Hi, we have a new job. An integrator wants a driverless, battery-electric tracked tool carrier for one vegetable grower, and expects to take about 20 a year as the grower's other farms follow. It will cultivate, seed, mow and haul in mud, dust and rain. The integrator adds its own software and radios on site, so two people with hand tools must be able to open it up.

The site fixes a lot. The wheelings are 1,524 mm apart, centre to centre, and 200 mm wide. The beds between them are 1,300 mm wide, with crop up to 270 mm high. Average ground pressure must stay under 30 kPa when loaded. The machine travels on a trailer, so keep it within 1.9 x 1.9 m and 470 kg empty, including whatever carries the load on top. That load is 300 kg. With it aboard, the machine should pull 3,000 N at 2.5 km/h on ground that slopes up to 5 degrees, and stay put when parked on a 15 degree bank. Empty, it should manage 6.5 km/h. A day is eight hours at an average draw of 2.4 kW, and the farm's chargers suit 51.2 V batteries and give 100 A. The tools have 50.8 mm square SAE J684 shanks with 15.9 mm pins. Toolbars use two shanks 730 mm apart, at the front or the back, and trailed tools use one in the middle at the back. People must be able to stop it by hand from either side (IEC 60947-5-5 buttons) and by radio.

We're a small steel fabrication shop with two welders, and there's no money for moulds, casting patterns or press tools. Aim for a build cost of about 35,000 euros each.

**Design reasoning**

**What the beds and the load ask for**

1. **Load cases.** I expect about 536 kg empty, so 836 kg laden, or 8,200 N. With a tenth of the weight as rolling drag, a 3,000 N pull needs 3,820 N at the tracks on the level. A 5 degree slope adds 720 N.

2. **Track footprint.** The track is 152 mm wide, which leaves 24 mm a side in the wheeling. It lies flat for 1,110 mm, from leading roller to idler. Average pressure is 8,200 N / (2 x 1.11 x 0.152 m²) = 24 kPa.

**Keeping the drive out of the crop**

3. **A wedge-shaped track with a high front sprocket.** A low oval track would be simpler. Its sprocket axis would lie 112 mm above the ground, and a reducer reaching 86 mm below it would drag through the bed's edge. With the axis at 535 mm, the reducer's underside is at 449 mm.

4. **An upright motor on a worm reducer.** An in-line drive has 240 mm between body wall and drive plate. Motor (122 mm) and brake adapter (88 mm) leave 30 mm for a 15:1 reducer, which is too little. A size 075 worm reducer turns the motor upright. The price aim also favours it, as it is a catalogue unit with a standard motor flange, where a gear case of our own would need patterns.

**Torque, from motor to track**

5. **Need against supply.** The sprocket has ten teeth of 60 mm pitch, so its pitch radius is 95.5 mm. Each side needs 3,820 / 2 x 0.0955 = 182 N m on the level and 217 N m on 5 degrees. The motor gives 16 N m x 15 x 0.88 = 210 N m. The reducer is catalogued for about 235 N m at 900 rpm input but only 150 at 2,800, so the controllers must limit current with speed. At 3,120 rpm the robot does 7.5 km/h.

6. **Track pull bypasses the reducer.** Two 6207 bearings in a housing on a 16 mm drive plate carry the sprocket. The reducer hangs on the shaft's inner end with a torque arm, and comes off without touching the track. The 42CrMo4 shaft is 28 mm in the reducer. On the 24 mm left under the key, a 350 N m peak gives about 130 MPa.

7. **Sprocket clamped by friction.** Six M10 bolts of class 10.9 hold about 6 x 43 kN x 0.11 x 42 mm = 1,190 N m, against a peak of 350. With the track off, the sprocket comes off outward and the hub stays.

8. **Brakes of 8 N m on the motor shafts.** Together they hold 2 x 8 x 15 / 0.0955 = 2,510 N, enough for almost 18 degrees laden. A 10 N m pair would hold 22 degrees, but I estimate that the empty robot tips forward at 0.61 g, and that pair comes too close: 3,140 / 5,260 = 0.6 g, or about 0.55 g at the most once reducer friction, rolling drag and the rotors' inertia are counted. The 8 N m pair gives 2,510 / 5,260 = 0.48 g. A hand release lets a dead robot be winched.

**Wheels and tension**

9. **Twin wheels astride one frame tube.** Each side has five pairs of 110 mm road wheels, one carrier pair, a 190 mm leading pair and a 300 mm idler pair. There is no suspension, which suits the speed and saves parts, but shocks reach the frame. The horns push sideways on each wheel, so each has a double-row bearing in a metal seat.

10. **Acetal idler discs on steel hubs.** Aluminium discs of that size would add about 9 kg in all. The steel hub holds the bearing, which acetal would let creep loose.

11. **Two M30 x 2 rods guide and tension each idler.** They let it slide 70 mm forward for fitting the track. I estimate 42 MPa in the lower rod in a laden turn on the level, and 132 MPa across a dip. The second is more than a thread endures for good. The yoke therefore needs a guide of its own on the frame, still to be worked out: it has to take the side force before the rods bend, and yet let the yoke slide its 70 mm in mud.

**Frame, tools and top load**

12. **Welded tube chassis with bolted track frames.** Five M12 and three M10 bolts hold each side, so each weldment fits its own jig. Side rails have 2 mm walls and the tubes behind the drive plates 6 mm. The 3,000 N pull bends the tail member by 3,000 x 666 / 4 = 500 N m, about 50 MPa.

13. **Five receivers.** There are two at the front and two at the rear, 730 mm apart, and one in the rear middle. Their 52.3 mm openings take the 50.8 mm shanks. Two pins wait in the outer rear ones for a tool.

14. **A removable load frame on four posts.** Plugged into the outer rear receivers, it would keep a toolbar off the back, and one post would stand 71 mm behind the charge socket. So it is bolted to the middle and rear cross members, outside the cover, and its feet pass the stop leads' clips by almost 5 mm. The load's middle lies over the middle of the tracks' footprint. The top measures 431 by 949 mm. Half of 2,950 N at mid-span of one cross bar gives about 57 MPa. But the bar's 5 mm vent sits right there in the underside, and triples that at its edge to about 170, of the 235 that S235 bears, before any shock from the ground. In a stop at 0.5 g, more than the brakes give, each post bends by 368 N x 0.69 m = 254 N m, about 43 MPa. Wide holes in the feet take up welding error.

**Energy, body and wiring**

15. **Two packs of 51.2 V, 200 Ah.** One pack lasts 10.2 / 2.4 = 4.3 hours; two hold 20.5 kWh against the 19.2 needed.

16. **A folded stainless cover, open at the rear.** A moulded shell needs a mould that we can't pay for. The 1.5 mm skin weighs about 36 kg, so two people can lift it. Isolator and charge socket are reached through the open rear.

17. **Leads part at five plugs.** Motor and lamp sockets stand on the chassis behind the cover, and the cover's own leads end in one plug. Thin leads from the front run to the electronics box in combs over the packs, and the main cables in clips along the floor. Two stop loops run through both fender buttons and the radio receiver.

**Making, at 20 a year**

- Frame tubes: sawn, drilled in jigs, welded, then powder-coated. Bolts that clamp across a tube run in crush sleeves.
- Floor, drive plates and pads: laser-cut steel, folded where needed.
- Cover and lamp brackets: laser-cut, folded stainless. Fenders: 5 mm aluminium, folded once.
- Road wheels and rollers: turned aluminium, hard-anodised. Idler discs: milled from plate.
- Axles, caps and hubs: turned C45, zinc-plated, but with the leading rollers' caps blackened. Drive shafts: turned, with ground seats.
- Bearing housings and motor adapters: turned aluminium. Sprockets: laser-cut wear plate.
- Bought: tracks, motors, brakes, reducers, bearings, packs, controllers, sensors and lamps.

**Assembly and service**

1. Weld and coat the frames; fit wheels and idlers to the track frames; bolt these to the chassis.
2. Build each bearing unit on the bench and press on its hub with the shaft standing on its collar, so that no force passes through the balls.
3. Fit bearing unit, sprocket, reducer, adapter and motor. Lever on the track and tension it.
4. Fit fenders and lamps, then packs, power parts and electronics box.
5. Lower the cover over the floor's inward-leaning lips, screw it down and plug it in. Fit the load frame last; it also comes off first for service.

**Check against the brief**

- Size: met, 1,700 mm wide and about 1,680 long.
- Wheelings and crop: met. The lowest point over the 1,300 mm bed is a brace at 305 mm.
- Ground pressure: met, 24 kPa on average.
- Empty mass: missed, about 536 kg against 470. The packs alone are 150 kg. Leaving one out gives 536 - 75 = 461 kg, too near the limit for an estimate with the idler guides still to add, and halves the day; can your trailer take 536 kg and the guides?
- 300 kg load: missed in the long run for the tension rods until the yokes have their guides; the rods need a look each season. The load frame isn't shown to last: the vents in its cross bars must move from mid-span to near the ends, and its feet, 6 mm plates bolted on one side of the post only, are still to be calculated. Then it is to be tested.
- 3,000 N pull: the drive gives it on the level. On 5 degrees the climb is 3% over the motor's continuous rating, but the way back down takes only (3,820 - 720) / 2 x 0.0955 = 148 N m. Over both, the motor heats as at √((217² + 148²) / 2) = 186 N m, under its 210. How long a climb motor and reducer stand is to be tested. Grip in mud is to be tested, as the slope asks 4,540 N from 8,200 N of weight.
- 6.5 km/h: met, 7.5.
- Parking on 15 degrees: met, almost 18 by calculation.
- Eight hours: missed as the packs age. New packs hold 1.3 kWh more than the day needs, but only if they are run flat; cold and ageing will shorten the day. Can it charge for an hour at midday? That adds 5.1 kWh, enough even with packs aged to 80%: 16.4 + 5.1 = 21.5 kWh.
- Charging: met, as the socket is rated 120 A and the load frame's posts leave the way to its mouth free.
- Shanks: met at the front and the rear, as the load frame leaves all five receivers free.
- Opening by two people: met, once the load frame is off, the five plugs are drawn and the stop buttons' leads are out of their clips on the cover.
- Mud, dust and rain: to be tested. The computer and control board sit in a sealed box, but the body is open at the rear.
- Stops: fitted on both sides, with IEC 60947-5-5 buttons, and by radio; stopping distance to be tested.
- Build cost: not costed. The catalogue reducer, folded skins and absence of moulds serve it, but bought parts and our hours have yet to be added up against the 35,000 euros.

The model that follows doesn't have the idler guides yet. We can't release it before they are in, the load frame and the cost are worked out, and you have settled the trailer's load and the midday charge.

design.py (build123d, millimetres) builds the pieces and their assembly, and ends with product, the parts list, where each made piece names the folder of its shop programs. Its other words: bodies: what moves as one, the first standing still; joins: how the copies of a body hold; joints: a tree, each at 0 in the pose drawn; stops: copies that meet at the end of a range; couples: gears, screws, belts and cables; rolls: how it runs on the floor; cables: drawn only; order: each copy with the way it comes from, and how far; show: about six seconds of the product at work; along: threaded on before the wire is fixed; carries: the load of its use; yearly: how many are made in a year; spec: the ratings, loads, sizes and flows of such a product; drives: what moves each axis; tools: tool points with their payload. Part 1 of 4:

FILE: design.py
"""Tracked electric field robot: a tool carrier with two wedge-shaped rubber tracks. The front is -x, the left side -y."""

import math
from collections import defaultdict

from build123d import *


# ---------------------------------------------------------------- tube stock: width, height, wall, corner radius
TUBE, RAIL_H, LIGHT = 50.8, 63.5, 38.1
RAIL = (TUBE, RAIL_H, 3, 6)  # walls
LIGHT_RAIL, HEAVY_RAIL = (TUBE, RAIL_H, 2, 4), (TUBE, RAIL_H, 6, 9)  # the heavy one carries the drive plates
SQUARE = (TUBE, TUBE, 3, 6)
POST = (LIGHT, TUBE, 3, 6)
BRACE = (LIGHT, LIGHT, 2, 4)
RACK = (TUBE, TUBE, 2, 4)
HOOP = (30, 30, 1.5, 3)
RECEIVER = (RAIL_H, RAIL_H, 5.6, 9)  # SAE J684 2 inch receiver, opening 52.3
COLLAR = (76.2, 76.2, 6.35, 12)
VENT_D, DRAIN_Z, CAP_T, PAD_T, PAD_W = 5, 15, 2, 6, 60  # vents and drains
# Sleeves that keep a bolt from crushing what it passes through: diameter, wall
ROD_SLEEVE, RAIL_SLEEVE, FRAME_SLEEVE, STAY_SLEEVE, HOOP_SLEEVE, DISC_SLEEVE = (38, 3.5), (20, 3), (16, 2.5), (13, 2), (10, 1.5), (9, 1)
SLEEVE_PLAY = 0.25

# ---------------------------------------------------------------- chassis
DECK = 400  # top of all chassis tubes
RAIL_Z = DECK - RAIL_H / 2
TRACK_Y = 762
CROSS_X = (-430, -50, 330)
CROSS_PITCH = CROSS_X[1] - CROSS_X[0]
SIDE_RAIL_Y = TRACK_Y - TUBE
CROSS_HALF = SIDE_RAIL_Y - TUBE / 2
RAIL_END_X = CROSS_X[2] + TUBE / 2
SIDE_RAIL_X, UPPER_RAIL_X, LOWER_RAIL_X = -520, -610, -455  # front ends
RAIL_BOLT_X = (-480, -380, -100, 0, 280)
RECEIVER_Y, FRONT_MOUTH_X, REAR_MOUTH_X = 365, -800, 708
COLLAR_L, PIN_SETBACK, PIN_HOLE, CLIP_REACH = 20, 63.5, 16.5, RAIL_H + 2  # 5/8 inch hitch pin
TAIL_X = 500
OUTRIGGER_X, DRIVE_PLATE_Y = -685, 642
SILL_Y = DRIVE_PLATE_Y - TUBE / 2
FRONT_RECEIVER_L = CROSS_X[0] - TUBE / 2 - FRONT_MOUTH_X
REAR_RECEIVER_L = REAR_MOUTH_X - RAIL_END_X
CENTRE_RECEIVER_L = REAR_MOUTH_X - TAIL_X - TUBE / 2
MIDDLE_RAIL_L = CROSS_PITCH - TUBE
TAIL_L = 2 * RECEIVER_Y - RAIL_H
OUTRIGGER_L = DRIVE_PLATE_Y - RECEIVER_Y - RAIL_H / 2
SILL_L = CROSS_X[0] - OUTRIGGER_X - TUBE

# ---------------------------------------------------------------- track and wheels
TRACK_W, CARCASS, LUG_H, PITCH, TEETH = 152, 14, 10, 60, 10
BAR_D, BAR_SINK, WINDOW_W, HORN_H, HORN_Y, HORN_TAPER = 18, 1.5, 22, 20, (12, 27), 5
RUN_Z = CARCASS + LUG_H  # the face that the wheels run on
WHEEL_D, LEAD_D, IDLER_D, WHEEL_W, WHEEL_Y = 110, 190, 300, 30, 30
ROAD_X = [-255 + 146 * k for k in range(5)]
ROAD_Z = RUN_Z + WHEEL_D / 2
LEAD, IDLER, CARRIER, SPROCKET = (-415, RUN_Z + LEAD_D / 2), (695, RUN_Z + IDLER_D / 2), (70, 537), (-685, 535)
SPROCKET_SEAT_R = PITCH * TEETH / (2 * math.pi) - CARCASS / 2
TRACK_WHEELS = [(*SPROCKET, SPROCKET_SEAT_R), (*CARRIER, WHEEL_D / 2), (*IDLER, IDLER_D / 2), (*LEAD, LEAD_D / 2)]
B3204, B3205, B6207 = (20, 28.6, 47, 20.6, 2), (25, 33.6, 52, 20.6, 2), (35, 46, 72, 17, 1)  # bore, inner ring, outside, width, rows of balls
CIRCLIPS = {47: (49.5, 1.75, 1.85), 52: (55, 2, 2.15)}  # DIN 472, by bore: the groove's diameter, the clip's thickness, the groove's width
BEARING_Y, IDLER_BEARING_Y = 33.5, 35  # from the track's middle to each wheel bearing
SHOULDER = BEARING_Y - WHEEL_Y
SEAT_PRESS, STEEL_SEAT_PRESS, AXLE_PLAY, LABYRINTH = 0.03, 0.015, 0.03, 1  # the seats are within N7, and those in aluminium stay tight to 75 C
WHEEL_RECESS, ROLLER_RECESS = (62, 88, 14), (70, 166, 20)  # inner and outer diameter, depth
SLEEVE_D, SPACER_D, AXLE_CAP_T, IDLER_CAP_T = 28, 33, 8, 14
SLEEVE_HOLE = SLEEVE_D + SLEEVE_PLAY
AXLE_L, IDLER_AXLE_L = 2 * (BEARING_Y + B3204[3]) - 1, 2 * (IDLER_BEARING_Y + B3205[3]) - 1
PLATE_T, BACKING_D, LIGHTENING_PCD, LIGHTENING_D = 8, 290, 170, 56
IDLER_HUB_D, IDLER_FLANGE_D, IDLER_HUB_PCD = 62, 98, 82
DISC_T, DISC_Y, DISC_BORE, IDLER_PCD, IDLER_SCREWS = 25, WHEEL_Y + PLATE_T, IDLER_HUB_D + 0.2, 200, 6
DISC_HOLE = DISC_SLEEVE[0] + 0.8  # room for the acetal to grow in the sun
YOKE_L, YOKE_W, YOKE_FRONT, YOKE_BELOW, YOKE_TOP, YOKE_MITRE = 120, 40, 90, 26, 132, 20  # its top follows the track
YOKE_WINDOW = (-30, 59, 40)  # a lightening hole between the rods: x, z, diameter
# The rods alone guide the idler. A laden skid turn bends the lower one by 42 MPa on the level and by 132 across a dip, where the idler's foot gives 1.5 of the horns' 3 of play
ROD_D, ROD_PITCH, ROD_DEPTH, ROD_NUT_H = 30, 2, 50, 25.6  # a fine thread, rolled after hardening
ROD_L, ROD_RISE, TENSION_TRAVEL = 470, (10, 108), 70

# ---------------------------------------------------------------- track frame
LOWER_RAIL_Z = ROAD_Z + SLEEVE_D / 2 + TUBE / 2
POST_Z = LOWER_RAIL_Z + TUBE / 2
POST_L = DECK - RAIL_H - POST_Z
CARRIER_POST_L = CARRIER[1] - SLEEVE_D / 2 - CAP_T - DECK  # it ends under the axle, clear of the track's horns
RAIL_NOSE_L = SIDE_RAIL_X - UPPER_RAIL_X
BRACE_RISE, BRACE_BOLT_Y, PAD_Y = 85, 595, (578, 686)
PAD_Z = DECK - RAIL_H - PAD_T
BRACE_L = BRACE_RISE * math.sqrt(2)

# ---------------------------------------------------------------- drive; along the shaft, sizes count outward from the reducer's middle
RATIO, CENTRES = 15, 75
REDUCER_HALF, REDUCER_FACE, REDUCER_FLANGE, REDUCER_SPIGOT, REDUCER_PCD = 86, 56, 112, 95, 115  # worm reducer size 075
REDUCER_EAR_Y, REDUCER_EAR_Z, HOLLOW_HALF = 36, 60, 60
DRIVE_Y = 572
ARM_L, ARM_ANGLE, ARM_D, ARM_EYE_D, BUSH = 150, 45, 140, 44, (12, 25, 20, 24)  # the torque arm; its bush: bore, outside, outer and inner length
ARM_WAY = Vector(math.cos(math.radians(ARM_ANGLE)), 0, -math.sin(math.radians(ARM_ANGLE)))
ARM_SCREWS = (REDUCER_PCD, 4, 22.5)
DRIVE_PLATE_T, DRIVE_PLATE_R, DRIVE_PLATE_FOOT = 16, 75, (-35, 150)
DRIVE_PLATE_Z = DRIVE_PLATE_Y - DRIVE_Y
HOUSING_Z = DRIVE_PLATE_Z + DRIVE_PLATE_T
HOUSING_START, HOUSING_END, HOUSING_D, HOUSING_BORE, HOUSING_FLANGE_D, HOUSING_FLANGE_T = 62, 160, 90, 64, 140, 12
HOUSING_SCREWS = (120, 8, 22.5)  # circle, number, first angle: their heads pass the hub's flange
HOUSING_SEAT, JOURNAL = B6207[2] - SEAT_PRESS, B6207[0] + 0.01  # within N7 and k5
BEARING_Z, END_FLOAT, SEAL_Z, SEAL_D = (65, 133), 0.3, 152, 55
SHAFT_Z, SHAFT_D, SHAFT_COLLAR_D = (-38, 199), (28, 34), 42
HUB_SEAT, HUB_LEAD_IN = SHAFT_D[1] + 0.04, 3  # the hub is pressed on cold, with 50 kN, so that reversals do not work on its key
REDUCER_KEY, HUB_KEY, MOTOR_KEY, BRAKE_KEY = (8, 7, 90), (10, 8, 45), (8, 7, 40), (8, 7, 20)  # DIN 6885 A
REDUCER_KEY_Z, HUB_KEY_Z, MOTOR_KEY_Z, BRAKE_KEY_Z, KEYWAY_DEPTH = 10, 174.5, -112, -16.5, 3.3
SPROCKET_T, SPROCKET_D, SPROCKET_PCD, SPROCKET_BOLTS, HUB_PILOT = 15, 200, 84, 6, 60
SPROCKET_Z = TRACK_Y - DRIVE_Y - SPROCKET_T / 2
HUB_START, HUB_FLANGE_D, HUB_FLANGE_T, HUB_NOSE = BEARING_Z[1] + B6207[3], 104, 15, 12  # the flange lies behind the sprocket, which comes off outward
HUB_FLANGE_Z, CLAMP_Z = SPROCKET_Z - HUB_FLANGE_T, SPROCKET_Z + SPROCKET_T
HUB_END = CLAMP_Z + HUB_NOSE
CLAMP_D, CLAMP_T, CLAMP_HOLE = 108, 16, 9
SHAFT_CAP_T = 10
ADAPTER_D, ADAPTER_BORE, ADAPTER_H, ADAPTER_T, ADAPTER_BASE, ADAPTER_FLANGE_D = 160, 146, 88, 12, 11, 200
B14_D, B14_SPIGOT, B14_PCD, B14_T, MOTOR_PCD = 140, 95, 115, 14, 180  # IEC 60072 frame 90 B14, for a shaft of 24; the reducer's side has plain holes
MOTOR_D, MOTOR_H, MOTOR_SHAFT_D, MOTOR_SHAFT_L, MOTOR_SHOULDER_D, MOTOR_SPIGOT_H = 206, 122, 24, 135, 30, 4
BRAKE_D, BRAKE_H, BRAKE_PCD, BRAKE_TURNS, BRAKE_LEAD_Z = 130, 48, 112, (60, -30), 45  # the motor has holes for the brake on either side of the robot
BRAKE_HUB_Z, BRAKE_CLIP = (-28, -5), (22.9, 1.2, 1.3)  # the hub lies between the shaft's shoulder and a circlip DIN 471
RELEASE_Z, CAM_D, CAM_X, RELEASE_X = 50, 18, (45, 70), 64  # the brake's hand release
RELEASE_D, RELEASE_FLATS, RELEASE_FLAT_L, RELEASE_STEM, RELEASE_HEAD, HANDLE = 12, 8, 7, 17, (28, 12), (6, 50, 8)  # the handle: diameter, length, depth
RELEASE_SEAL_Z, RELEASE_GROOVE, RELEASE_RING = 12.5, (9.6, 2), (9.5, 1.5)
RELEASE_LEAD_IN, RELEASE_MOUTH, RELEASE_MOUTH_ANGLE = 0.6, 13.5, 60  # lead-ins: on the flats for the cam's slot, in the adapter for the O-ring
GLAND_D, GLAND_PITCH, GLAND_H = 12, 1.5, 22
MOTOR_X, ADAPTER_Z = SPROCKET[0] + CENTRES, SPROCKET[1] + REDUCER_FLANGE
MOTOR_Z = ADAPTER_Z + ADAPTER_H
MOTOR_LEADS = [(52, 157, 18), (52, 135, 18), (52, 113, 18), (28, 135, 12)]  # glands of the phases U, V, W and of the Hall sensors: radius, angle, diameter
MOTOR_LEAD_Z = MOTOR_H + 6

# ---------------------------------------------------------------- body; the cover's sizes are those of its inside
SKIN_T, SKIN_R, FLOOR_T, FLOOR_R, FLOOR_LIP = 1.5, 2, 1.5, 2, 30
LIP_PLAY, LEAD_IN, LEAD_IN_ANGLE = 0.5, 12, 25  # the lips lean inward at the top and guide the cover down
NOSE_X, REAR_X, BODY_Y, EAVE_Z, ROOF_Z = -766, 687, 400, 840, 1090
ROOF_X, ROOF_Y = (-470, -230), 135
FLOOR_Z, ROOF_TOP = DECK + FLOOR_T, ROOF_Z + SKIN_T
HOOP_X, HOOP_Y = REAR_X - HOOP[0] / 2, 380
LIP_X = REAR_X - HOOP[0]
HOOP_POST_L, HOOP_BAR_L = EAVE_Z - HOOP[1] - FLOOR_Z, 2 * HOOP_Y + HOOP[0]
HOOP_SCREW_Y, HOOP_SCREW_X = (-200, 200), HOOP_X + 2
SKIRT_Z, SKIRT_HOLE = 418, 7.5
SKIRT_Y = [-372 + 186 * k for k in range(5)]
SKIRT_X = [-738 + 272 * k for k in range(6)]
SPEAKER_Y, SPEAKER_Z, SPEAKER_HOLE, SPEAKER_SCREW_R = 343, 662, 68, 41
SONAR_Y, SONAR_Z, SONAR_HOLE = 367, 814, 26.5
SIDE_MIC, SLOPE_MIC_Z, MIC_HOLE = (-355, 817), 880, 12.5
ANTENNA_X, ANTENNA_Y, ANTENNA_HOLE = -435, 109, 16.5
GROMMET_HOLE, ROOF_GROMMET, VISOR_GROMMET_Y, VISOR_GROMMET_Z = 14, (-350, 60), 16, 1035
STOP_CLIP_X, STOP_CLIP_Z, WEB_CLIP_X, WEB_CLIP_Z = 345, (470, 446), 170, (613, 593)
CONNECTORS = {"Motor": (50, 60, 785), "Lamp": (25, 32, 718), "Sensor": (50, 60, 600)}  # round bulkhead connectors: thread, the nut's flats, height over the ground
SIDE_CONNECTORS, CONNECTOR_PITCH, SOCKET_FLANGE_T, SOCKET_TAIL, PLUG_NOSE, PLUG_L, PLUG_ROOM = ("Motor", "Lamp"), 1.5, 13, 33, 10, 44, 10
SOCKET_X, SOCKET_Y, SOCKET_PLATE_W, SOCKET_PLATE_T, SOCKET_PLATE_Z, SOCKET_LAP = -699, 380, 76, 3, (640, 822), 50  # the sockets stand on the chassis, behind the cover
SOCKET_POST_L = SOCKET_PLATE_Z[0] + SOCKET_LAP - FLOOR_Z
VISOR_X, VISOR_Y, VISOR_Z, VISOR_H, VISOR_TIP = -715, 52, 1086, 47, 16
LIDAR_X, LIDAR_SCREW, CAMERA_Z, CAMERA_SCREW_Y, LENS_HOLE = -640, 22, 1062, 16, 14
BAR_X, BAR_W, BAR_T, BAR_L, BAR_SCREW_Y, GNSS_Y, GNSS_LEAD = -280, 50, 10, 1240, (-100, 100), 590, (-40, 0, 10)
SLOPE = math.atan2(ROOF_Z - EAVE_Z, ROOF_X[0] - NOSE_X)
SLOPE_OUT = Vector(-math.sin(SLOPE), 0, math.cos(SLOPE))

# ---------------------------------------------------------------- fenders and lamps
FENDER_T, FENDER_R, FENDER_CORNER, FENDER_Y = 5, 8, 10, (655, 850)
FENDER_LINE = [(-805, 695), (110, 645), (815, 413)]  # underside
WEB_FOOT = [(815, 401), (330, 520), (90, 610), (-520, 610), (-805, 670)]
STAY_Y, STAY_BOLT_Z, STAY_HEAD = FENDER_Y[0] - LIGHT / 2, (630, 630, 545), 18
BEACON, BEACON_SCREW_R, BEACON_LEAD = (-765, 806), 28, (0, 46, 18)
STOP_BOX, STOP_BOX_SIZE, STOP_SCREW, STOP_LEADS = (45, 740), (105, 95, 62), 38, [(-10, 58, 25), (10, 58, 25)]
RESET_AT = (0, 1.5 - STOP_BOX_SIZE[1] / 2, 28)
FITTING_THREAD, SENSOR_THREAD = 12, 10  # depths; in plastics they are brass inserts
BRACKET_T, BRACKET_Y, BRACKET_Z, BRACKET_REACH, BRACKET_NOTCH, BRACKET_GAP = 5, 48, (582, 738), 35, 48, 30
LAMP_L, LAMP_X, LAMP_FOOT, LAMP_LEAD = 305, -751, (12.5, 62.5), (0, 132, 4)
LAMP_SCREW_Y = (LAMP_FOOT[1] - LAMP_FOOT[0]) / 2
LAMP_Y = DRIVE_Y + sum(LAMP_FOOT) / 2

# ---------------------------------------------------------------- accessory frame
RACK_TOP, RACK_X, RACK_Y, FOOT_Y, FOOT_BOLT_Y = 1123, CROSS_X[1:], 449, (417, 547), (494, 529)  # the feet pass the stop leads' clips on the cover
RACK_Z = RACK_TOP - CAP_T - TUBE / 2
RACK_CORNER_L = 70
RACK_SEAM_Z = RACK_TOP - CAP_T - RACK_CORNER_L
RACK_POST_L = RACK_SEAM_Z - DECK - PAD_T
RACK_RAIL_L, RACK_BAR_L = CROSS_PITCH - TUBE, 2 * RACK_Y - TUBE

# ---------------------------------------------------------------- electrics
PACK_SIZE, PACK_Y, PACK_FOOT_T, PACK_BOLT_Y = (700, 330, 230), 168, 4, 120
CROSS_BOLT_Y = [(PACK_Y - PACK_BOLT_Y, PACK_Y + PACK_BOLT_Y, BRACE_BOLT_Y), (*FOOT_BOLT_Y, BRACE_BOLT_Y),
                (PACK_Y - PACK_BOLT_Y, PACK_Y + PACK_BOLT_Y, *FOOT_BOLT_Y, BRACE_BOLT_Y)]  # in the front, middle and rear cross members
PACK_PLUS, PACK_MINUS, PACK_CAN = (60, 170), (-60, 100), (0, 205)  # y, z on the rear face
PANEL_X, PANEL_SIZE, PANEL_SCREW = -608, (276, 180), (126, 78)
SINK_Y, SINK_L, SINK_W, SINK_H, SINK_BASE, SINK_LEG, SINK_FOOT, SINK_SCREW = 212, 220, 196, 64, 8, 3, (17, 4), (90, 107)
FINS, FIN_PITCH, FIN_T, FIN_H = 18, 10, 2.5, 30
FAN_W, FAN_H, FAN_BORE, FAN_SCREW, GRILLE_SLOTS, GRILLE_PITCH, GRILLE_W = 120, 25, 114, 52.5, 9, 12, 8
PANEL_TOP = FLOOR_Z + PLATE_T
BOX_AT, BOX_SIZE, BOX_WALL, BOX_SCREW, MOUNT_H = (495, -20), (220, 500, 262), 3, (88, 228), 20
BOX_Z = FLOOR_Z + MOUNT_H
BOX_RIM, BOX_LID_H, BOX_BOSS_H, BOX_FOOT, BOX_FOOT_T = 13, 12, 10, (130, 235), 6
SHELF_SIZE, SHELF_TOP = (200, 480), BOX_Z + BOX_WALL + BOX_BOSS_H + PLATE_T
LEAD_CABLE, MAIN_CABLE, CLIP_RISE, MAIN_Y, MAIN_CLIP_X = 5, 14, 4, 368, (-350, -100, 150)
PACK_TOP, PACK_REAR = FLOOR_Z + PACK_SIZE[2], CROSS_X[1] + PACK_SIZE[0] / 2
LANES, LANE_PITCH, LANE_Z, COMB_X = 22, 14, PACK_TOP + CLIP_RISE, 260
BOX_ENTRY_SIZE = (LANES * LANE_PITCH + 8, 20)
ROOF_COMB_X, SLOPE_COMB_Z = (-120, 220, 540), 960
HOOP_CLIP_Z, BAR_CLIP_Y = (500, 476), (280, 440)
BOARD_SIZE, BOARD_R, BOARD_T, BOARD_AT, STANDOFF_H = (190, 140), 3, 1.6, (0, -147), 10
BOARD_HOLES = [*((x, y) for x in (-90, -30, 30, 90) for y in (-65, 65)), (-90, 0), (90, 0)]
BOARD_PLUGS = {
    **{name: (-80 + 20 * k, 54) for k, name in enumerate(("supply", "left light", "right light", "left beacon", "right beacon", "contactor A", "contactor B", "left brake", "right brake"))},
    **{name: (-82.5 + 15 * k, -56) for k, name in enumerate(("left sonar", "right sonar", "computer", "drive bus", "battery bus", "left enable", "right enable", "radio stop",
                                                              "left stop A", "right stop A", "left stop B", "right stop B"))},
    "charge contactor": (77, 10), "charge pilot": (77, -12),
}
# Cased units with a screw ear at each end: length, width, height, ear thickness, screw, the screws' y
UNITS = {
    "Motor controller": (180, 190, 52, 5, 5, (-70, 70)),
    "Converter": (70, 150, 36, 5, 5, (0,)),
    "Contactor": (62, 58, 72, 5, 5, (0,)),
    "Bus bar": (62, 34, 40, 5, 5, (0,)),
    "Main fuse": (70, 44, 30, 5, 6, (0,)),
    "Charge fuse": (70, 44, 30, 5, 6, (0,)),
    "Isolator": (60, 60, 48, 5, 6, (0,)),
    "Charge contactor": (62, 50, 58, 5, 6, (0,)),
    "Charge socket": (70, 54, 34, 5, 6, (0,)),
    "Computer": (150, 100, 60, 3, 4, (-35, 35)),
    "Router": (70, 70, 28, 3, 4, (0,)),
    "GNSS receiver": (70, 70, 22, 3, 4, (0,)),
    "Amplifier": (70, 50, 26, 3, 4, (0,)),
    "Radio stop": (70, 50, 30, 3, 4, (0,)),
    "Fuse block": (110, 36, 32, 3, 4, (0,)),
}
EAR, STUD_H, SOCKET_H = 14, 14, 8
CHARGE_MOUTH, CHARGE_MOUTH_Z, CHARGE_FEED_Z = (25, 40, 16), 22, 443  # the mouth's depth, width and height
# On their tops: x, y, and a stud's diameter, or 0 for a keyed socket
TERMINALS = {
    "Motor controller": {"U": (-72, -36, 8), "V": (-50, 0, 8), "W": (-28, 36, 8), "+": (40, 0, 8), "-": (70, 0, 8), "Hall": (-5, 0, 0), "bus in": (15, -60, 0), "bus out": (15, 60, 0), "enable": (15, 0, 0)},
    "Converter": {"+": (20, 45, 5), "-": (20, -45, 5), "out": (-15, 0, 0)},
    "Contactor": {"front": (-18, 0, 8), "rear": (18, 0, 8), "coil": (0, -20, 0)},
    "Bus bar": {"in": (-18, 0, 8), "out": (18, 0, 8)},
    "Main fuse": {"in": (-20, 0, 8), "out": (20, 0, 8)},
    "Charge fuse": {"in": (-20, 0, 8), "out": (20, 0, 8)},
    "Isolator": {},
    "Charge contactor": {"in": (-18, 0, 8), "out": (18, 0, 8), "coil": (0, -17, 0)},
    "Charge socket": {"+": (-20, 13, 6), "-": (-20, -13, 6), "pilot": (0, 0, 0)},
    "Computer": {name: (-60 + 20 * k, 0, 0) for k, name in enumerate(("lidar", "camera", "supply", "board", "router", "GNSS", "audio"))},
    "Router": {"Wi-Fi": (-20, -20, 0), "LTE": (-20, 20, 0), "supply": (20, 20, 0), "computer": (20, -20, 0)},
    "GNSS receiver": {"left": (-20, -20, 0), "right": (-20, 20, 0), "computer": (20, 0, 0)},
    "Amplifier": {"left speaker": (-25, -13, 0), "right speaker": (-25, 13, 0), "left mic": (-8, -13, 0), "right mic": (-8, 13, 0), "front mic": (8, -13, 0), "supply": (25, 13, 0), "computer": (25, -13, 0)},
    "Radio stop": {"antenna": (-20, 0, 0), "board": (20, 0, 0)},
    "Fuse block": {name: (-45 + 15 * k, 0, 0) for k, name in enumerate(("in", "left fan", "right fan", "board", "computer", "router", "amplifier"))},
}
ON_SINK = [("Motor controller", (0, 0))]
ON_PANEL = [("Converter", (-66, 0)), ("Contactor", (60, 58)), ("Contactor", (60, -4)), ("Bus bar", (60, -60))]
ON_SHELF = [("Computer", (0, -18)), ("Router", (-50, 75)), ("GNSS receiver", (50, 75)), ("Amplifier", (-50, 145)), ("Radio stop", (50, 145)), ("Fuse block", (0, 200))]
SHELF_WINDOWS = [(BOARD_AT, (160, 110)), (ON_SHELF[0][1], (130, 76))]  # under the board and the computer
ON_FLOOR = [("Main fuse", (413, 290)), ("Isolator", (585, 290)), ("Charge fuse", (404, -300)), ("Charge contactor", (500, -300)), ("Charge socket", (610, -317))]

# ---------------------------------------------------------------- fasteners
COARSE = {3: 0.5, 4: 0.7, 5: 0.8, 6: 1, 8: 1.25, 10: 1.5, 12: 1.75}
CLEAR = {3: 3.4, 4: 4.5, 5: 5.5, 6: 6.6, 8: 9, 10: 11, 12: 13.5}
FLATS = {6: 10, 8: 13, 10: 16, 12: 18, 30: 46}
WASHERS = {6: (6.4, 12, 1.6), 8: (8.4, 16, 1.6), 10: (10.5, 20, 2), 12: (13, 24, 2.5)}  # ISO 7089: bore, outside, thickness
FRAME_WASHERS = {"Washer M10": WASHERS[10], "Thick washer M10": (10.5, 25, 4)}  # the thick one, DIN 7349, bridges a wide hole
FULL_NUTS = {10: (8.9, 3), 12: (11.3, 3.6)}  # ISO 7040: the heights of hexagon and collar
FLANGE_NUT = (8, 17.9, 1.2, 8)  # DIN 6923: thread, the flange's diameter and rim, height
CLINCH_HOLE, COUNTERSINK = 8.7, 2.24
AXLE_THREAD, IDLER_THREAD, SHAFT_THREAD, YOKE_THREAD = (10, 20, 26), (12, 24, 31), (10, 24, 30), (ROD_D, 55, 62)  # size, tapped, drilled
SCREWS = {  # hexagon bolts are class 8.8, the sprocket's 10.9
    "Rail bolt": ("ISO4017", 12, 130),
    "Frame bolt": ("ISO4017", 10, 90),
    "Axle bolt, thread lock": ("ISO4017", 10, 25),
    "Idler bolt, thread lock": ("ISO4017", 12, 35),
    "Arm bolt, thread lock": ("ISO4017", 12, 40),
    "Sprocket bolt, thread lock": ("ISO4017", 10, 45),
    "Fender bolt": ("ISO4017", 8, 55),
    "Stay bolt, nylon patch": ("ISO4017", 10, 25),
    "Bracket bolt, thread lock": ("ISO4017", 8, 20),
    "Shaft screw, thread lock": ("ISO10642", 10, 30),
    "Reducer screw, thread lock": ("ISO10642", 10, 50),
    "Arm screw, thread lock": ("ISO10642", 8, 20),
    "Hub screw, thread lock": ("ISO10642", 6, 16),
    "Housing screw, thread lock": ("ISO4762", 8, 25),
    "Motor screw, thread lock": ("ISO4762", 8, 25),
    "Adapter screw, thread lock": ("ISO4762", 8, 35),
    "Brake screw, thread lock": ("ISO4762", 6, 60),
    "Release screw, thread lock": ("ISO4762", 4, 40),
    "Unit screw, nylon patch": ("ISO4762", 5, 12),
    "Plate screw, nylon patch": ("ISO4762", 6, 16),
    "Holder screw, nylon patch": ("ISO4762", 6, 12),
    "Module screw, nylon patch": ("ISO4762", 4, 12),
    "Disc screw, thread lock": ("ISO7380", 6, 35),
    "Cover screw, nylon patch": ("ISO7380", 6, 10),
    "Fitting screw, nylon patch": ("ISO7380", 6, 16),
    "Hoop screw": ("ISO7380", 6, 40),
    "Bar screw": ("ISO7380", 6, 20),
    "Sensor screw, nylon patch": ("ISO7380", 4, 10),
    "Board screw, nylon patch": ("ISO7045", 3, 6),
}

X, Y, Z = Vector(1, 0, 0), Vector(0, 1, 0), Vector(0, 0, 1)
ON_BASE = (Align.CENTER, Align.CENTER, Align.MIN)


# ================================================================ features
def rod(d, start, way, length, mode=Mode.ADD):
    with Locations(Plane(start, z_dir=way)):
        Cylinder(d / 2, length, align=ON_BASE, mode=mode)


def hole(d, start, way, depth):
    rod(d, start, way, depth, Mode.SUBTRACT)


def cross_holes(d, stations, way, across=100):
    """Holes right through a tube that lies along z."""
    for z in stations:
        hole(d, Z * z - way * across / 2, way, across)


def plate_holes(d, points, z, depth):
    for x, y in points:
        hole(d, (x, y, z), Z, depth)


def countersunk_holes(d, points, top):
    """For ISO 10642 screws."""
    with Locations([(x, y, top) for x, y in points]):
        CounterSinkHole(CLEAR[d] / 2, COUNTERSINK * d / 2, counter_sink_angle=90)


def ring_recess(recess, face, way):
    inner, outer, depth = recess
    with BuildSketch(Plane((0, 0, face), z_dir=way)) as ring:
        Circle(outer / 2)
        Circle(inner / 2, mode=Mode.SUBTRACT)
    extrude(ring.sketch, depth, mode=Mode.SUBTRACT)


def tapped(thread, start, way, pitch=None):
    """A blind thread with the tapping drill's hole and point beyond it."""
    d, full, drilled = thread
    core = d - (pitch or COARSE[d])
    hole(d, start, way, full)
    hole(core, start, way, drilled)
    with Locations(Plane(Vector(start) + way * drilled, z_dir=way)):
        Cone(core / 2, 0, 0.18 * core, align=ON_BASE, mode=Mode.SUBTRACT)


def block(xs, ys, zs, mode=Mode.ADD):
    with Locations((sum(xs) / 2, sum(ys) / 2, sum(zs) / 2)):
        Box(abs(xs[1] - xs[0]), abs(ys[1] - ys[0]), abs(zs[1] - zs[0]), mode=mode)


def both(half):
    return (-half, half)


def ring_of(pcd, count, start=0):
    turns = [math.radians(start + 360 * k / count) for k in range(count)]
    return [(pcd / 2 * math.cos(a), pcd / 2 * math.sin(a)) for a in turns]


def corners_of(x, y):
    return [(i, j) for i in both(x) for j in both(y)]


def tube(w, h, wall, r):
    with BuildSketch() as section:
        RectangleRounded(w, h, r)
        RectangleRounded(w - 2 * wall, h - 2 * wall, r - wall, mode=Mode.SUBTRACT)
    return section.sketch


def rounded(w, h, r, plane=Plane.XY):
    with BuildSketch(plane) as outline:
        RectangleRounded(w, h, r)
    return outline.sketch


def polygon(points, plane=Plane.XY):
    return plane * Face(Wire.make_polygon(points))


def turned(outside, inside=None):
    """The half section of a round piece, from its outside and inside as (diameter, z), both with z rising."""
    inside = inside or [(0, outside[0][1]), (0, outside[-1][1])]
    return polygon([(d / 2, z) for d, z in [*outside, *inside[::-1]]], Plane.XZ)


def barrel(d, z0, z1, edge=0.5):
    """A cylinder with both ends chamfered; a negative edge gives a bore's lead-ins."""
    return [(d - 2 * edge, z0), (d, z0 + abs(edge)), (d, z1 - abs(edge)), (d - 2 * edge, z1)]


def folded(line, spans, t, r, plane):
    """Sheet of thickness t on the left of a line in the plane, bent at its corners with the inside radius r.
    spans: for each leg, where its two edges lie across the plane at its start and at its end."""
    points = [Vector(p) for p in line]
    ways = [(b - a).normalized() for a, b in zip(points, points[1:])]
    turns = [math.atan2(a.cross(b).Z, a.dot(b)) for a, b in zip(ways, ways[1:])]
    backs = [0, *((r + t * (turn > 0)) * math.tan(abs(turn) / 2) for turn in turns), 0]
    legs = []
    for k, way in enumerate(ways):
        length = (points[k + 1] - points[k]).length
        legs.append([(points[k] + way * s, [a + (b - a) * s / length for a, b in zip(*spans[k])]) for s in (backs[k], length - backs[k + 1])])
    with BuildPart() as sheet:
        for way, ((a, at_a), (b, at_b)) in zip(ways, legs):
            extrude(polygon([a + Z * at_a[0], b + Z * at_b[0], b + Z * at_b[1], a + Z * at_a[1]]), t, dir=Z.cross(way))
        for way, turn, (_, (end, before)), ((_, after), _) in zip(ways, turns, legs, legs[1:]):
            low, high, left = Z * max(before[0], after[0]), Z * min(before[1], after[1]), Z.cross(way)
            edge = polygon([end + low, end + high, end + high + left * t, end + low + left * t])
            revolve(edge, Axis(end + left * (r + t if turn > 0 else -r), Z * turn), math.degrees(abs(turn)))
    return plane * sheet.part


def on_slope(z, y=0):
    """A point on the inside of the cover's front slope."""
    return Vector(NOSE_X + (z - EAVE_Z) / math.tan(SLOPE), y, z)


def on_fender(x, y):
    """The plane of the fender's top, with its origin over x on the front leg."""
    (x0, z0), (x1, z1) = FENDER_LINE[:2]
    way = Vector(x1 - x0, 0, z1 - z0).normalized()
    return Plane((x, y, z0 + (x - x0) * way.Z / way.X), way, way.cross(Y)).offset(FENDER_T)


def ear_holes(unit, at=(0, 0)):
    length, ys = UNITS[unit][0], UNITS[unit][5]
    return [(at[0] + x, at[1] + y) for x in both((length + EAR) / 2) for y in ys]


def on_rear_slope(x):
    """The plane of the inside of the cover's rear slope, looking down."""
    way = Vector(LIP_X - ROOF_X[1], 0, EAVE_Z - ROOF_Z).normalized()
    return Plane((x, 0, ROOF_Z + (x - ROOF_X[1]) * way.Z / way.X), way, Y.cross(way))


def by_sink(side, x, y):
    return [(PANEL_X + i, side * SINK_Y + j) for i, j in corners_of(x, y)]


def floor_holes():
    return [*((PANEL_X + x, y) for x, y in corners_of(*PANEL_SCREW)), *by_sink(-1, *SINK_SCREW), *by_sink(1, *SINK_SCREW),
            *((BOX_AT[0] + x, BOX_AT[1] + y) for x, y in corners_of(*BOX_FOOT)), *(p for unit, at in ON_FLOOR for p in ear_holes(unit, at))]


def pack_bolts(y):
    return [(x, y + j) for x in CROSS_X[::2] for j in both(PACK_BOLT_Y)]


# ================================================================ chassis; tubes lie along z from their first end
def cross_member(bolts):
    with BuildPart() as member:
        extrude(tube(*RAIL), 2 * CROSS_HALF)
        cross_holes(FRAME_SLEEVE[0] + SLEEVE_PLAY, [CROSS_HALF + side * y for side in both(1) for y in bolts], Y)
    return member.part


def make_cross_member():
    return cross_member(CROSS_BOLT_Y[0])


def make_middle_cross_member():
    return cross_member(CROSS_BOLT_Y[1])


def make_rear_cross_member():
    return cross_member(CROSS_BOLT_Y[2])


def vented(section, length):
    """A length of tube that is welded shut, with a vent in its underside."""
    with BuildPart() as piece:
        extrude(tube(*section), length)
        hole(VENT_D, (0, 0, length / 2), -Y, section[1])
    return piece.part


def make_middle_rail():
    return vented(LIGHT_RAIL, MIDDLE_RAIL_L)


def make_tail_member():
    return vented(RAIL, TAIL_L)


def make_outrigger():
    return vented(HEAVY_RAIL, OUTRIGGER_L)


def make_sill():
    return vented(HEAVY_RAIL, SILL_L)


def bolted_rail(section, front):
    with BuildPart() as rail:
        extrude(tube(*section), RAIL_END_X - front)
        cross_holes(RAIL_SLEEVE[0] + SLEEVE_PLAY, [x - front for x in RAIL_BOLT_X], X)
    return rail.part


def make_side_rail():
    return bolted_rail(LIGHT_RAIL, SIDE_RAIL_X)


def receiver(length):
    with BuildPart() as piece:
        extrude(tube(*RECEIVER), length)
        cross_holes(PIN_HOLE, [PIN_SETBACK], X)
    return piece.part


def make_front_receiver():
    return receiver(FRONT_RECEIVER_L)


def make_rear_receiver():
    return receiver(REAR_RECEIVER_L)


def make_centre_receiver():
    return receiver(CENTRE_RECEIVER_L)


def make_receiver_collar():
    with BuildPart() as collar:
        extrude(tube(*COLLAR), COLLAR_L)
    return collar.part


def tube_cap(section):
    """A plate that shuts a tube's end; it is a little smaller, to leave a corner for the weld."""
    w, h, wall, r = section
    with BuildPart() as cap:
        extrude(rounded(w - 2, h - 2, r - 1), CAP_T)
    return cap.part


def make_rail_cap():
    return tube_cap(RAIL)


def make_post_cap():
    return tube_cap(RACK)


def stay(bolt_z):
    with BuildPart() as piece:
        extrude(tube(*BRACE), bolt_z + STAY_HEAD - DECK)
        cross_holes(STAY_SLEEVE[0] + SLEEVE_PLAY, [bolt_z - DECK], Y)
        hole(VENT_D, (0, 0, DRAIN_Z), Y, LIGHT)
    return piece.part


def make_fender_stay():
    return stay(STAY_BOLT_Z[0])


def make_rear_fender_stay():
    return stay(STAY_BOLT_Z[2])


def make_drive_plate():
    """About the sprocket's axis. It laps the sill's outer side and shuts the outrigger's end."""
    deck, foot, (front, rear) = DECK - SPROCKET[1], DECK - RAIL_H - SPROCKET[1], DRIVE_PLATE_FOOT
    with BuildPart() as plate:
        with BuildSketch() as outline:
            Polygon((-DRIVE_PLATE_R, DRIVE_PLATE_R), (-DRIVE_PLATE_R, -DRIVE_PLATE_R), (front, foot), (rear, foot), (rear, deck), (DRIVE_PLATE_R, DRIVE_PLATE_R), align=None)
            fillet(outline.vertices().filter_by(lambda v: v.Y > deck), 40)
        extrude(amount=DRIVE_PLATE_T)
        hole(HOUSING_D, (0, 0, 0), Z, DRIVE_PLATE_T)
        plate_holes(8, ring_of(*HOUSING_SCREWS), 0, DRIVE_PLATE_T)
        plate_holes(BUSH[0], ring_of(2 * ARM_L, 1, -ARM_ANGLE), 0, DRIVE_PLATE_T)
    return plate.part


def make_floor():
    """A tray with three lips for the cover's screws, and a grille under each fan."""
    lip, gap, half, lean = DECK + FLOOR_LIP, 10, BODY_Y - LIP_PLAY, math.radians(LEAD_IN_ANGLE)
    inward, tip, length, short = LEAD_IN * math.sin(lean), lip + LEAD_IN * math.cos(lean), [(NOSE_X + gap, REAR_X)] * 2, [(NOSE_X + gap, LIP_X - gap)] * 2
    with BuildPart() as floor:
        add(folded([(inward - half, tip), (-half, lip), (-half, DECK), (half, DECK), (half, lip), (half - inward, tip)], [short, length, length, length, short], FLOOR_T, FLOOR_R, Plane.YZ))
        add(folded([(NOSE_X + inward, tip), (NOSE_X, lip), (NOSE_X, DECK), (NOSE_X + 2 * gap, DECK)], [[both(BODY_Y - gap)] * 2] * 3, FLOOR_T, FLOOR_R, Plane.XZ))
        with BuildSketch(Plane.XY.offset(DECK)):
            for k in range(GRILLE_SLOTS):
                y = (k - GRILLE_SLOTS // 2) * GRILLE_PITCH
                with Locations([(PANEL_X, middle + y) for middle in both(SINK_Y)]):
                    SlotOverall(2 * math.floor(math.sqrt((FAN_BORE / 2) ** 2 - y ** 2)), GRILLE_W)
        extrude(amount=FLOOR_T, mode=Mode.SUBTRACT)
        plate_holes(CLEAR[4], by_sink(-1, FAN_SCREW, FAN_SCREW) + by_sink(1, FAN_SCREW, FAN_SCREW), DECK, FLOOR_T)
        for x in SKIRT_X:
            hole(CLINCH_HOLE, (x, -BODY_Y, SKIRT_Z), Y, 2 * BODY_Y)
        for y in SKIRT_Y:
            hole(CLINCH_HOLE, (NOSE_X, y, SKIRT_Z), X, FLOOR_T)
        plate_holes(CLINCH_HOLE, floor_holes(), DECK, FLOOR_T)
        plate_holes(CLEAR[10], pack_bolts(-PACK_Y) + pack_bolts(PACK_Y), DECK, FLOOR_T)
    return floor.part


def make_hoop_post():
    return vented(HOOP, HOOP_POST_L)


def make_hoop_bar():
    with BuildPart() as bar:
        extrude(tube(*HOOP), HOOP_BAR_L)
        for y in HOOP_SCREW_Y:
            hole(HOOP_SLEEVE[0] + SLEEVE_PLAY, (HOOP_X - HOOP_SCREW_X, -HOOP[1], HOOP_BAR_L / 2 + y), Y, 2 * HOOP[1])
    return bar.part


def make_socket_post():
    with BuildPart() as post:
        extrude(tube(*HOOP), SOCKET_POST_L)
        hole(VENT_D, (0, 0, DRAIN_Z), -Y, HOOP[1])
    return post.part


def make_socket_plate():
    """Its y is the robot's z."""
    low, top = SOCKET_PLATE_Z
    with BuildPart() as plate:
        extrude(Pos(0, (low + top) / 2) * rounded(SOCKET_PLATE_W, top - low, 10), SOCKET_PLATE_T)
        for d, _, z in map(CONNECTORS.get, SIDE_CONNECTORS):
            hole(d + 0.5, (0, z, 0), Z, SOCKET_PLATE_T)
    return plate.part


def crush_sleeve(stock, length):
    d, wall = stock
    with BuildPart() as sleeve:
        with BuildSketch():
            Circle(d / 2)
            Circle(d / 2 - wall, mode=Mode.SUBTRACT)
        extrude(amount=length)
    return sleeve.part


def make_rod_sleeve():
    return crush_sleeve(ROD_SLEEVE, LIGHT)


def make_rail_sleeve():
    return crush_sleeve(RAIL_SLEEVE, TUBE)


def make_frame_sleeve():
    return crush_sleeve(FRAME_SLEEVE, RAIL_H)


def make_stay_sleeve():
    return crush_sleeve(STAY_SLEEVE, LIGHT)


def make_hoop_sleeve():
    return crush_sleeve(HOOP_SLEEVE, HOOP[1])


def make_disc_sleeve():
    return crush_sleeve(DISC_SLEEVE, DISC_T)


# ================================================================ track frame
def make_upper_rail():
    return bolted_rail(RAIL, SIDE_RAIL_X)


def make_rail_nose():
    with BuildPart() as nose:
        extrude(tube(*RAIL), RAIL_NOSE_L)
    return nose.part


def make_lower_rail():
    with BuildPart() as rail:
        extrude(tube(*SQUARE), RAIL_END_X - LOWER_RAIL_X)
        hole(SLEEVE_HOLE, (-TUBE, LEAD[1] - LOWER_RAIL_Z, LEAD[0] - LOWER_RAIL_X), X, 2 * TUBE)
        hole(VENT_D, (0, 0, (ROAD_X[1] + ROAD_X[2]) / 2 - LOWER_RAIL_X), -Y, TUBE)
    return rail.part


def make_frame_post():
    with BuildPart() as post:
        extrude(tube(*POST), POST_L)
        hole(VENT_D, (0, 0, PAD_Z - BRACE_RISE - POST_Z), Y, TUBE)  # vents the brace as well
        hole(VENT_D, (0, 0, DRAIN_Z), Y, TUBE)
    return post.part


def make_rear_post():
    with BuildPart() as post:
        add(make_frame_post())
        cross_holes(ROD_SLEEVE[0] + SLEEVE_PLAY, [IDLER[1] + rise - POST_Z for rise in ROD_RISE], X)
    return post.part


def make_carrier_post():
    with BuildPart() as post:
        extrude(tube(*SQUARE), CARRIER_POST_L)
        hole(VENT_D, (0, 0, DRAIN_Z), Y, TUBE)
    return post.part


def make_brace():
    """Mitred 45 degrees at both ends; its long side is +x."""
    with BuildPart() as brace:
        extrude(Pos(0, 0, -LIGHT) * tube(*BRACE), BRACE_L + 2 * LIGHT)
        split(bisect_by=Plane((0, 0, 0), z_dir=(1, 0, 1)))
        split(bisect_by=Plane((0, 0, BRACE_L), z_dir=(1, 0, -1)))
    return brace.part


def make_brace_pad():
    """Along y from its first edge; the wide hole takes up the weldments' tolerance."""
    length = PAD_Y[1] - PAD_Y[0]
    with BuildPart() as pad:
        extrude(Pos(0, length / 2) * rounded(PAD_W, length, 5), PAD_T)
        hole(CLEAR[12], (0, BRACE_BOLT_Y - PAD_Y[0], 0), Z, PAD_T)
    return pad.part


# ================================================================ wheels and tensioner; profiles are (outside, inside)
def wheel_bore(bearing, press, round_d, start, shoulder, mouth):
    """From the frame's side: a narrow gap round the fixed sleeve, the shoulder, the bearing's seat, the circlip's groove and the lead-in."""
    gap, relief, seat, groove = round_d + 2 * LABYRINTH, bearing[2] - 6, bearing[2] - press, shoulder + bearing[3]
    groove_d, _, groove_w = CIRCLIPS[bearing[2]]
    return [(gap, start), (gap, shoulder - 1.5), (relief, shoulder - 1.5), (relief, shoulder), (seat, shoulder),
            (seat, groove), (groove_d, groove), (groove_d, groove + groove_w), (seat, groove + groove_w), (seat, mouth - 0.5), (seat + 1, mouth)]


WHEEL_BORE = wheel_bore(B3204, SEAT_PRESS, SLEEVE_D, 0, SHOULDER, WHEEL_W)
ROAD_WHEEL, LEAD_ROLLER = (barrel(WHEEL_D, 0, WHEEL_W, 3), WHEEL_BORE), (barrel(LEAD_D, 0, WHEEL_W, 3), WHEEL_BORE)
IDLER_HUB_Y = (WHEEL_Y - PLATE_T, DISC_Y + DISC_T)
IDLER_HUB = ([*barrel(IDLER_FLANGE_D, IDLER_HUB_Y[0], WHEEL_Y), (IDLER_HUB_D, WHEEL_Y), *barrel(IDLER_HUB_D, WHEEL_Y, IDLER_HUB_Y[1])[2:]], wheel_bore(B3205, STEEL_SEAT_PRESS, SPACER_D, IDLER_HUB_Y[0], IDLER_BEARING_Y, IDLER_HUB_Y[1]))
AXLE_SLEEVE = (barrel(SLEEVE_D, 0, 2 * BEARING_Y), barrel(B3204[0], 0, 2 * BEARING_Y, -0.5))
AXLE = barrel(B3204[0] - AXLE_PLAY, 0, AXLE_L, 1)
IDLER_AXLE = barrel(B3205[0] - AXLE_PLAY, 0, IDLER_AXLE_L, 1)
# Each cap clamps the bearing's inner ring, and its rim shuts the wheel's mouth against soil
AXLE_CAP = ([(SLEEVE_D - 1, 0), (SLEEVE_D, 0.5), (SLEEVE_D, 3), (B3204[2] - 1, 3), (B3204[2] - 1, AXLE_CAP_T - 1.5), (B3204[2] - 4, AXLE_CAP_T)], [(CLEAR[10], 0), (CLEAR[10], AXLE_CAP_T)])
IDLER_CAP = ([(SPACER_D - 1, 0), (SPACER_D, 0.5), (SPACER_D, 3), (B3205[2] - 1, 3), (B3205[2] - 1, 8.5), (58, 8.5), (58, 10.5), (44, IDLER_CAP_T)], [(CLEAR[12], 0), (CLEAR[12], IDLER_CAP_T)])
IDLER_SPACER = (barrel(SPACER_D, 0, IDLER_BEARING_Y - YOKE_W / 2), barrel(B3205[0] + 0.2, 0, IDLER_BEARING_Y - YOKE_W / 2, -0.5))


def revolved(outside, inside=None):
    with BuildPart() as piece:
        revolve(turned(outside, inside), Axis.Z)
    return piece.part


def make_road_wheel():
    with BuildPart() as wheel:
        revolve(turned(*ROAD_WHEEL), Axis.Z)
        ring_recess(WHEEL_RECESS, WHEEL_W, -Z)
    return wheel.part


def make_leading_roller():
    with BuildPart() as roller:
        revolve(turned(*LEAD_ROLLER), Axis.Z)
        ring_recess(ROLLER_RECESS, 0, Z)
    return roller.part


def make_axle_sleeve():
    return revolved(*AXLE_SLEEVE)


def axle(profile, thread):
    with BuildPart() as piece:
        revolve(turned(profile), Axis.Z)
        tapped(thread, (0, 0, 0), Z)
        tapped(thread, (0, 0, profile[-1][1]), -Z)
    return piece.part


def make_axle():
    return axle(AXLE, AXLE_THREAD)


def make_idler_axle():
    return axle(IDLER_AXLE, IDLER_THREAD)


def make_axle_cap():
    return revolved(*AXLE_CAP)


def make_idler_cap():
    return revolved(*IDLER_CAP)


def make_idler_spacer():
    return revolved(*IDLER_SPACER)


def make_idler_hub():
    """Its z counts from the track's middle."""
    with BuildPart() as hub:
        revolve(turned(*IDLER_HUB), Axis.Z)
        plate_holes(6, ring_of(IDLER_HUB_PCD, IDLER_SCREWS), IDLER_HUB_Y[0], PLATE_T)
    return hub.part


def make_idler_disc():
    """It sits on the hub, and z = 0 lies on the backing plate."""
    with BuildPart() as disc:
        revolve(turned([(IDLER_D, 0), (IDLER_D, DISC_T - 2), (IDLER_D - 4, DISC_T)], [(DISC_BORE + 1, 0), (DISC_BORE, 0.5), (DISC_BORE, DISC_T)]), Axis.Z)
        plate_holes(DISC_HOLE, ring_of(IDLER_PCD, IDLER_SCREWS), 0, DISC_T)
    return disc.part

def make_backing_plate():
    """It guides the track's horns in line with the road wheels, and takes their thrust to the hub."""
    with BuildPart() as plate:
        with BuildSketch():
            Circle(BACKING_D / 2)
            Circle(DISC_BORE / 2 + 0.1, mode=Mode.SUBTRACT)
            with PolarLocations(LIGHTENING_PCD / 2, IDLER_SCREWS, 180 / IDLER_SCREWS):
                Circle(LIGHTENING_D / 2, mode=Mode.SUBTRACT)
        extrude(amount=PLATE_T)
        plate_holes(6, ring_of(IDLER_PCD, IDLER_SCREWS), 0, PLATE_T)
        countersunk_holes(6, ring_of(IDLER_HUB_PCD, IDLER_SCREWS), PLATE_T)
    return plate.part


def make_idler_yoke():
    """About the idler's axis, which is y."""
    rear, fall = YOKE_L - YOKE_FRONT, YOKE_L / 2 * math.tan(math.radians(YOKE_MITRE))
    with BuildPart() as yoke:
        extrude(polygon([(-YOKE_FRONT, -YOKE_BELOW), (rear, -YOKE_BELOW), (rear, YOKE_TOP - fall), (-YOKE_FRONT, YOKE_TOP + fall)], Plane.XZ), YOKE_W / 2, both=True)
        cross_holes(B3205[0], [0], Y)
        hole(YOKE_WINDOW[2], (YOKE_WINDOW[0], -YOKE_W / 2, YOKE_WINDOW[1]), Y, YOKE_W)
        for rise in ROD_RISE:
            tapped(YOKE_THREAD, (-YOKE_FRONT, 0, rise), X, ROD_PITCH)
    return yoke.part


# ================================================================ drive; round pieces lie along z, with their keys toward +x
DRIVE_SHAFT = [(SHAFT_D[0] - 2, SHAFT_Z[0]), (SHAFT_D[0] - 0.02, SHAFT_Z[0] + 1), (SHAFT_D[0] - 0.02, HOLLOW_HALF), (SHAFT_COLLAR_D, HOLLOW_HALF), (SHAFT_COLLAR_D, BEARING_Z[0]),
               (JOURNAL, BEARING_Z[0]), (JOURNAL, HUB_START - 1), (HUB_SEAT, HUB_START), (HUB_SEAT, SHAFT_Z[1] - HUB_LEAD_IN), (SHAFT_D[1] - 1, SHAFT_Z[1])]
BEARING_HOUSING = (
    [(HOUSING_D - 2, HOUSING_START), (HOUSING_D - 0.05, HOUSING_START + 1), (HOUSING_D - 0.05, HOUSING_Z), (HOUSING_FLANGE_D, HOUSING_Z), (HOUSING_FLANGE_D, HOUSING_Z + HOUSING_FLANGE_T),
     (HOUSING_D, HOUSING_Z + HOUSING_FLANGE_T), (HOUSING_D, HOUSING_END - 2), (HOUSING_D - 4, HOUSING_END)],
    [(HOUSING_SEAT + 2, HOUSING_START), (HOUSING_SEAT, HOUSING_START + 1), (HOUSING_SEAT, BEARING_Z[0] + B6207[3] + END_FLOAT), (HOUSING_BORE, BEARING_Z[0] + B6207[3] + END_FLOAT), (HOUSING_BORE, BEARING_Z[1]),
     (HOUSING_SEAT, BEARING_Z[1]), (HOUSING_SEAT, HOUSING_END - 1), (HOUSING_SEAT + 2, HOUSING_END)])
BEARING_SPACER = (barrel(44, BEARING_Z[0] + B6207[3], BEARING_Z[1]), barrel(35.3, BEARING_Z[0] + B6207[3], BEARING_Z[1], -0.5))
SPROCKET_HUB = (
    [(45, HUB_START), (45, HUB_START + 0.5), (SEAL_D - 2, HUB_START + 0.5), (SEAL_D, HUB_START + 2), (SEAL_D, HUB_FLANGE_Z - 3), (SEAL_D + 6, HUB_FLANGE_Z), *barrel(HUB_FLANGE_D, HUB_FLANGE_Z, SPROCKET_Z),
     (HUB_PILOT, SPROCKET_Z), (HUB_PILOT, HUB_END - 1), (HUB_PILOT - 2, HUB_END)],
    [(SHAFT_D[1] + 1, HUB_START), (SHAFT_D[1], HUB_START + 0.5), (SHAFT_D[1], HUB_END - SHAFT_CAP_T), (48, HUB_END - SHAFT_CAP_T), (48, HUB_END)])
SPROCKET_CLAMP = (barrel(CLAMP_D, 0, CLAMP_T, 1), [(HUB_PILOT + 1.3, 0), (HUB_PILOT + 0.3, 0.5), (HUB_PILOT + 0.3, HUB_NOSE + 0.5), (CLAMP_HOLE, HUB_NOSE + 0.5), (CLAMP_HOLE, CLAMP_T)])
SHAFT_CAP = (barrel(47.5, 0, SHAFT_CAP_T), [(CLEAR[10], 0), (CLEAR[10], SHAFT_CAP_T - 5.7), (22.4, SHAFT_CAP_T)])  # countersink for ISO 10642 M10
MOTOR_ADAPTER = (
    [(B14_SPIGOT - 2, -3), (B14_SPIGOT - 0.05, -2), (B14_SPIGOT - 0.05, 0), (ADAPTER_D, 0), (ADAPTER_D, ADAPTER_H - ADAPTER_T), (ADAPTER_FLANGE_D, ADAPTER_H - ADAPTER_T), (ADAPTER_FLANGE_D, ADAPTER_H - 1), (ADAPTER_FLANGE_D - 2, ADAPTER_H)],
    [(40, -3), (40, ADAPTER_BASE), (ADAPTER_BORE, ADAPTER_BASE), (ADAPTER_BORE, ADAPTER_H - 1), (ADAPTER_BORE + 2, ADAPTER_H)])
RELEASE_L, HANDLE_Z, RELEASE_GROOVE_Z = RELEASE_STEM + RELEASE_HEAD[1], RELEASE_STEM + RELEASE_HEAD[1] / 2, (RELEASE_SEAL_Z - RELEASE_GROOVE[1] / 2, RELEASE_SEAL_Z + RELEASE_GROOVE[1] / 2)
RELEASE_SPINDLE = ([*barrel(RELEASE_D - 0.1, 0, RELEASE_STEM)[:2], (RELEASE_D - 0.1, RELEASE_STEM), *barrel(RELEASE_HEAD[0], RELEASE_STEM, RELEASE_L)], [(CLEAR[4], 0), (CLEAR[4], RELEASE_L)])


def key_seat(key, shaft_d):
    """How far from the axis a key's underside lies."""
    return shaft_d / 2 - key[1] + 3


def key_outline(key, shaft_d, z):
    with BuildSketch(Plane((key_seat(key, shaft_d), 0, z), Z, X)) as outline:
        SlotOverall(key[2], key[0])
    return outline.sketch


def keyway(key, shaft_d, zs):
    block((0, shaft_d / 2 + KEYWAY_DEPTH), both(key[0] / 2), zs, Mode.SUBTRACT)


def make_drive_shaft():
    with BuildPart() as shaft:
        revolve(turned(DRIVE_SHAFT), Axis.Z)
        extrude(key_outline(REDUCER_KEY, SHAFT_D[0], REDUCER_KEY_Z), 10, mode=Mode.SUBTRACT)
        extrude(key_outline(HUB_KEY, SHAFT_D[1], HUB_KEY_Z), 10, mode=Mode.SUBTRACT)
        tapped(SHAFT_THREAD, (0, 0, SHAFT_Z[0]), Z)
        tapped(SHAFT_THREAD, (0, 0, SHAFT_Z[1]), -Z)
    return shaft.part


def make_bearing_housing():
    with BuildPart() as housing:
        revolve(turned(*BEARING_HOUSING), Axis.Z)
        plate_holes(CLEAR[8], ring_of(*HOUSING_SCREWS), HOUSING_Z, HOUSING_FLANGE_T)
    return housing.part


def make_bearing_spacer():
    return revolved(*BEARING_SPACER)


def make_sprocket_hub():
    """The six threads for the sprocket's bolts also take a puller."""
    with BuildPart() as hub:
        revolve(turned(*SPROCKET_HUB), Axis.Z)
        keyway(HUB_KEY, SHAFT_D[1], (HUB_START, HUB_END))
        plate_holes(10, ring_of(SPROCKET_PCD, SPROCKET_BOLTS), HUB_FLANGE_Z, HUB_FLANGE_T)
    return hub.part


def make_sprocket_clamp():
    """It presses the sprocket on the hub's flange, and covers the shaft's end."""
    with BuildPart() as clamp:
        revolve(turned(*SPROCKET_CLAMP), Axis.Z)
        plate_holes(CLEAR[10], ring_of(SPROCKET_PCD, SPROCKET_BOLTS), 0, CLAMP_T)
    return clamp.part


def make_shaft_cap():
    return revolved(*SHAFT_CAP)


def make_sprocket():
    """A gullet lies on +x."""
    bar_r, gullet, flank = SPROCKET_SEAT_R + BAR_SINK, BAR_D / 2 + 0.1, math.radians(30)
    x, y = bar_r - gullet * math.sin(flank), gullet * math.cos(flank)
    with BuildPart() as sprocket:
        with BuildSketch(mode=Mode.PRIVATE) as gap:
            with BuildLine():
                ThreePointArc((x, -y), (bar_r - gullet, 0), (x, y))
                Polyline((x, y), (x + 20, y + 20 * math.tan(flank)), (x + 20, -y - 20 * math.tan(flank)), (x, -y))
            make_face()
        with BuildSketch():
            Circle(SPROCKET_D / 2)
            with PolarLocations(0, TEETH):
                add(gap.sketch, mode=Mode.SUBTRACT)
            Circle(HUB_PILOT / 2 + 0.15, mode=Mode.SUBTRACT)
        extrude(amount=SPROCKET_T)
        plate_holes(CLEAR[10], ring_of(SPROCKET_PCD, SPROCKET_BOLTS), 0, SPROCKET_T)
    return sprocket.part


def make_motor_adapter():
    """A cup between the reducer's flange and the motor; the brake hangs in it."""
    with BuildPart() as adapter:
        revolve(turned(*MOTOR_ADAPTER), Axis.Z)
        plate_holes(CLEAR[8], ring_of(B14_PCD, 4, 45), 0, ADAPTER_BASE)
        plate_holes(CLEAR[8], ring_of(MOTOR_PCD, 4, 45), ADAPTER_H - ADAPTER_T, ADAPTER_T)
        hole(GLAND_D, (0, 0, BRAKE_LEAD_Z), -X, ADAPTER_D)  # for the gland of the brake's lead, set with thread sealant
        with Locations(Plane((ADAPTER_D / 2, 0, RELEASE_Z), z_dir=X)):
            CounterSinkHole(RELEASE_D / 2, RELEASE_MOUTH / 2, ADAPTER_D / 2, RELEASE_MOUTH_ANGLE)
    return adapter.part
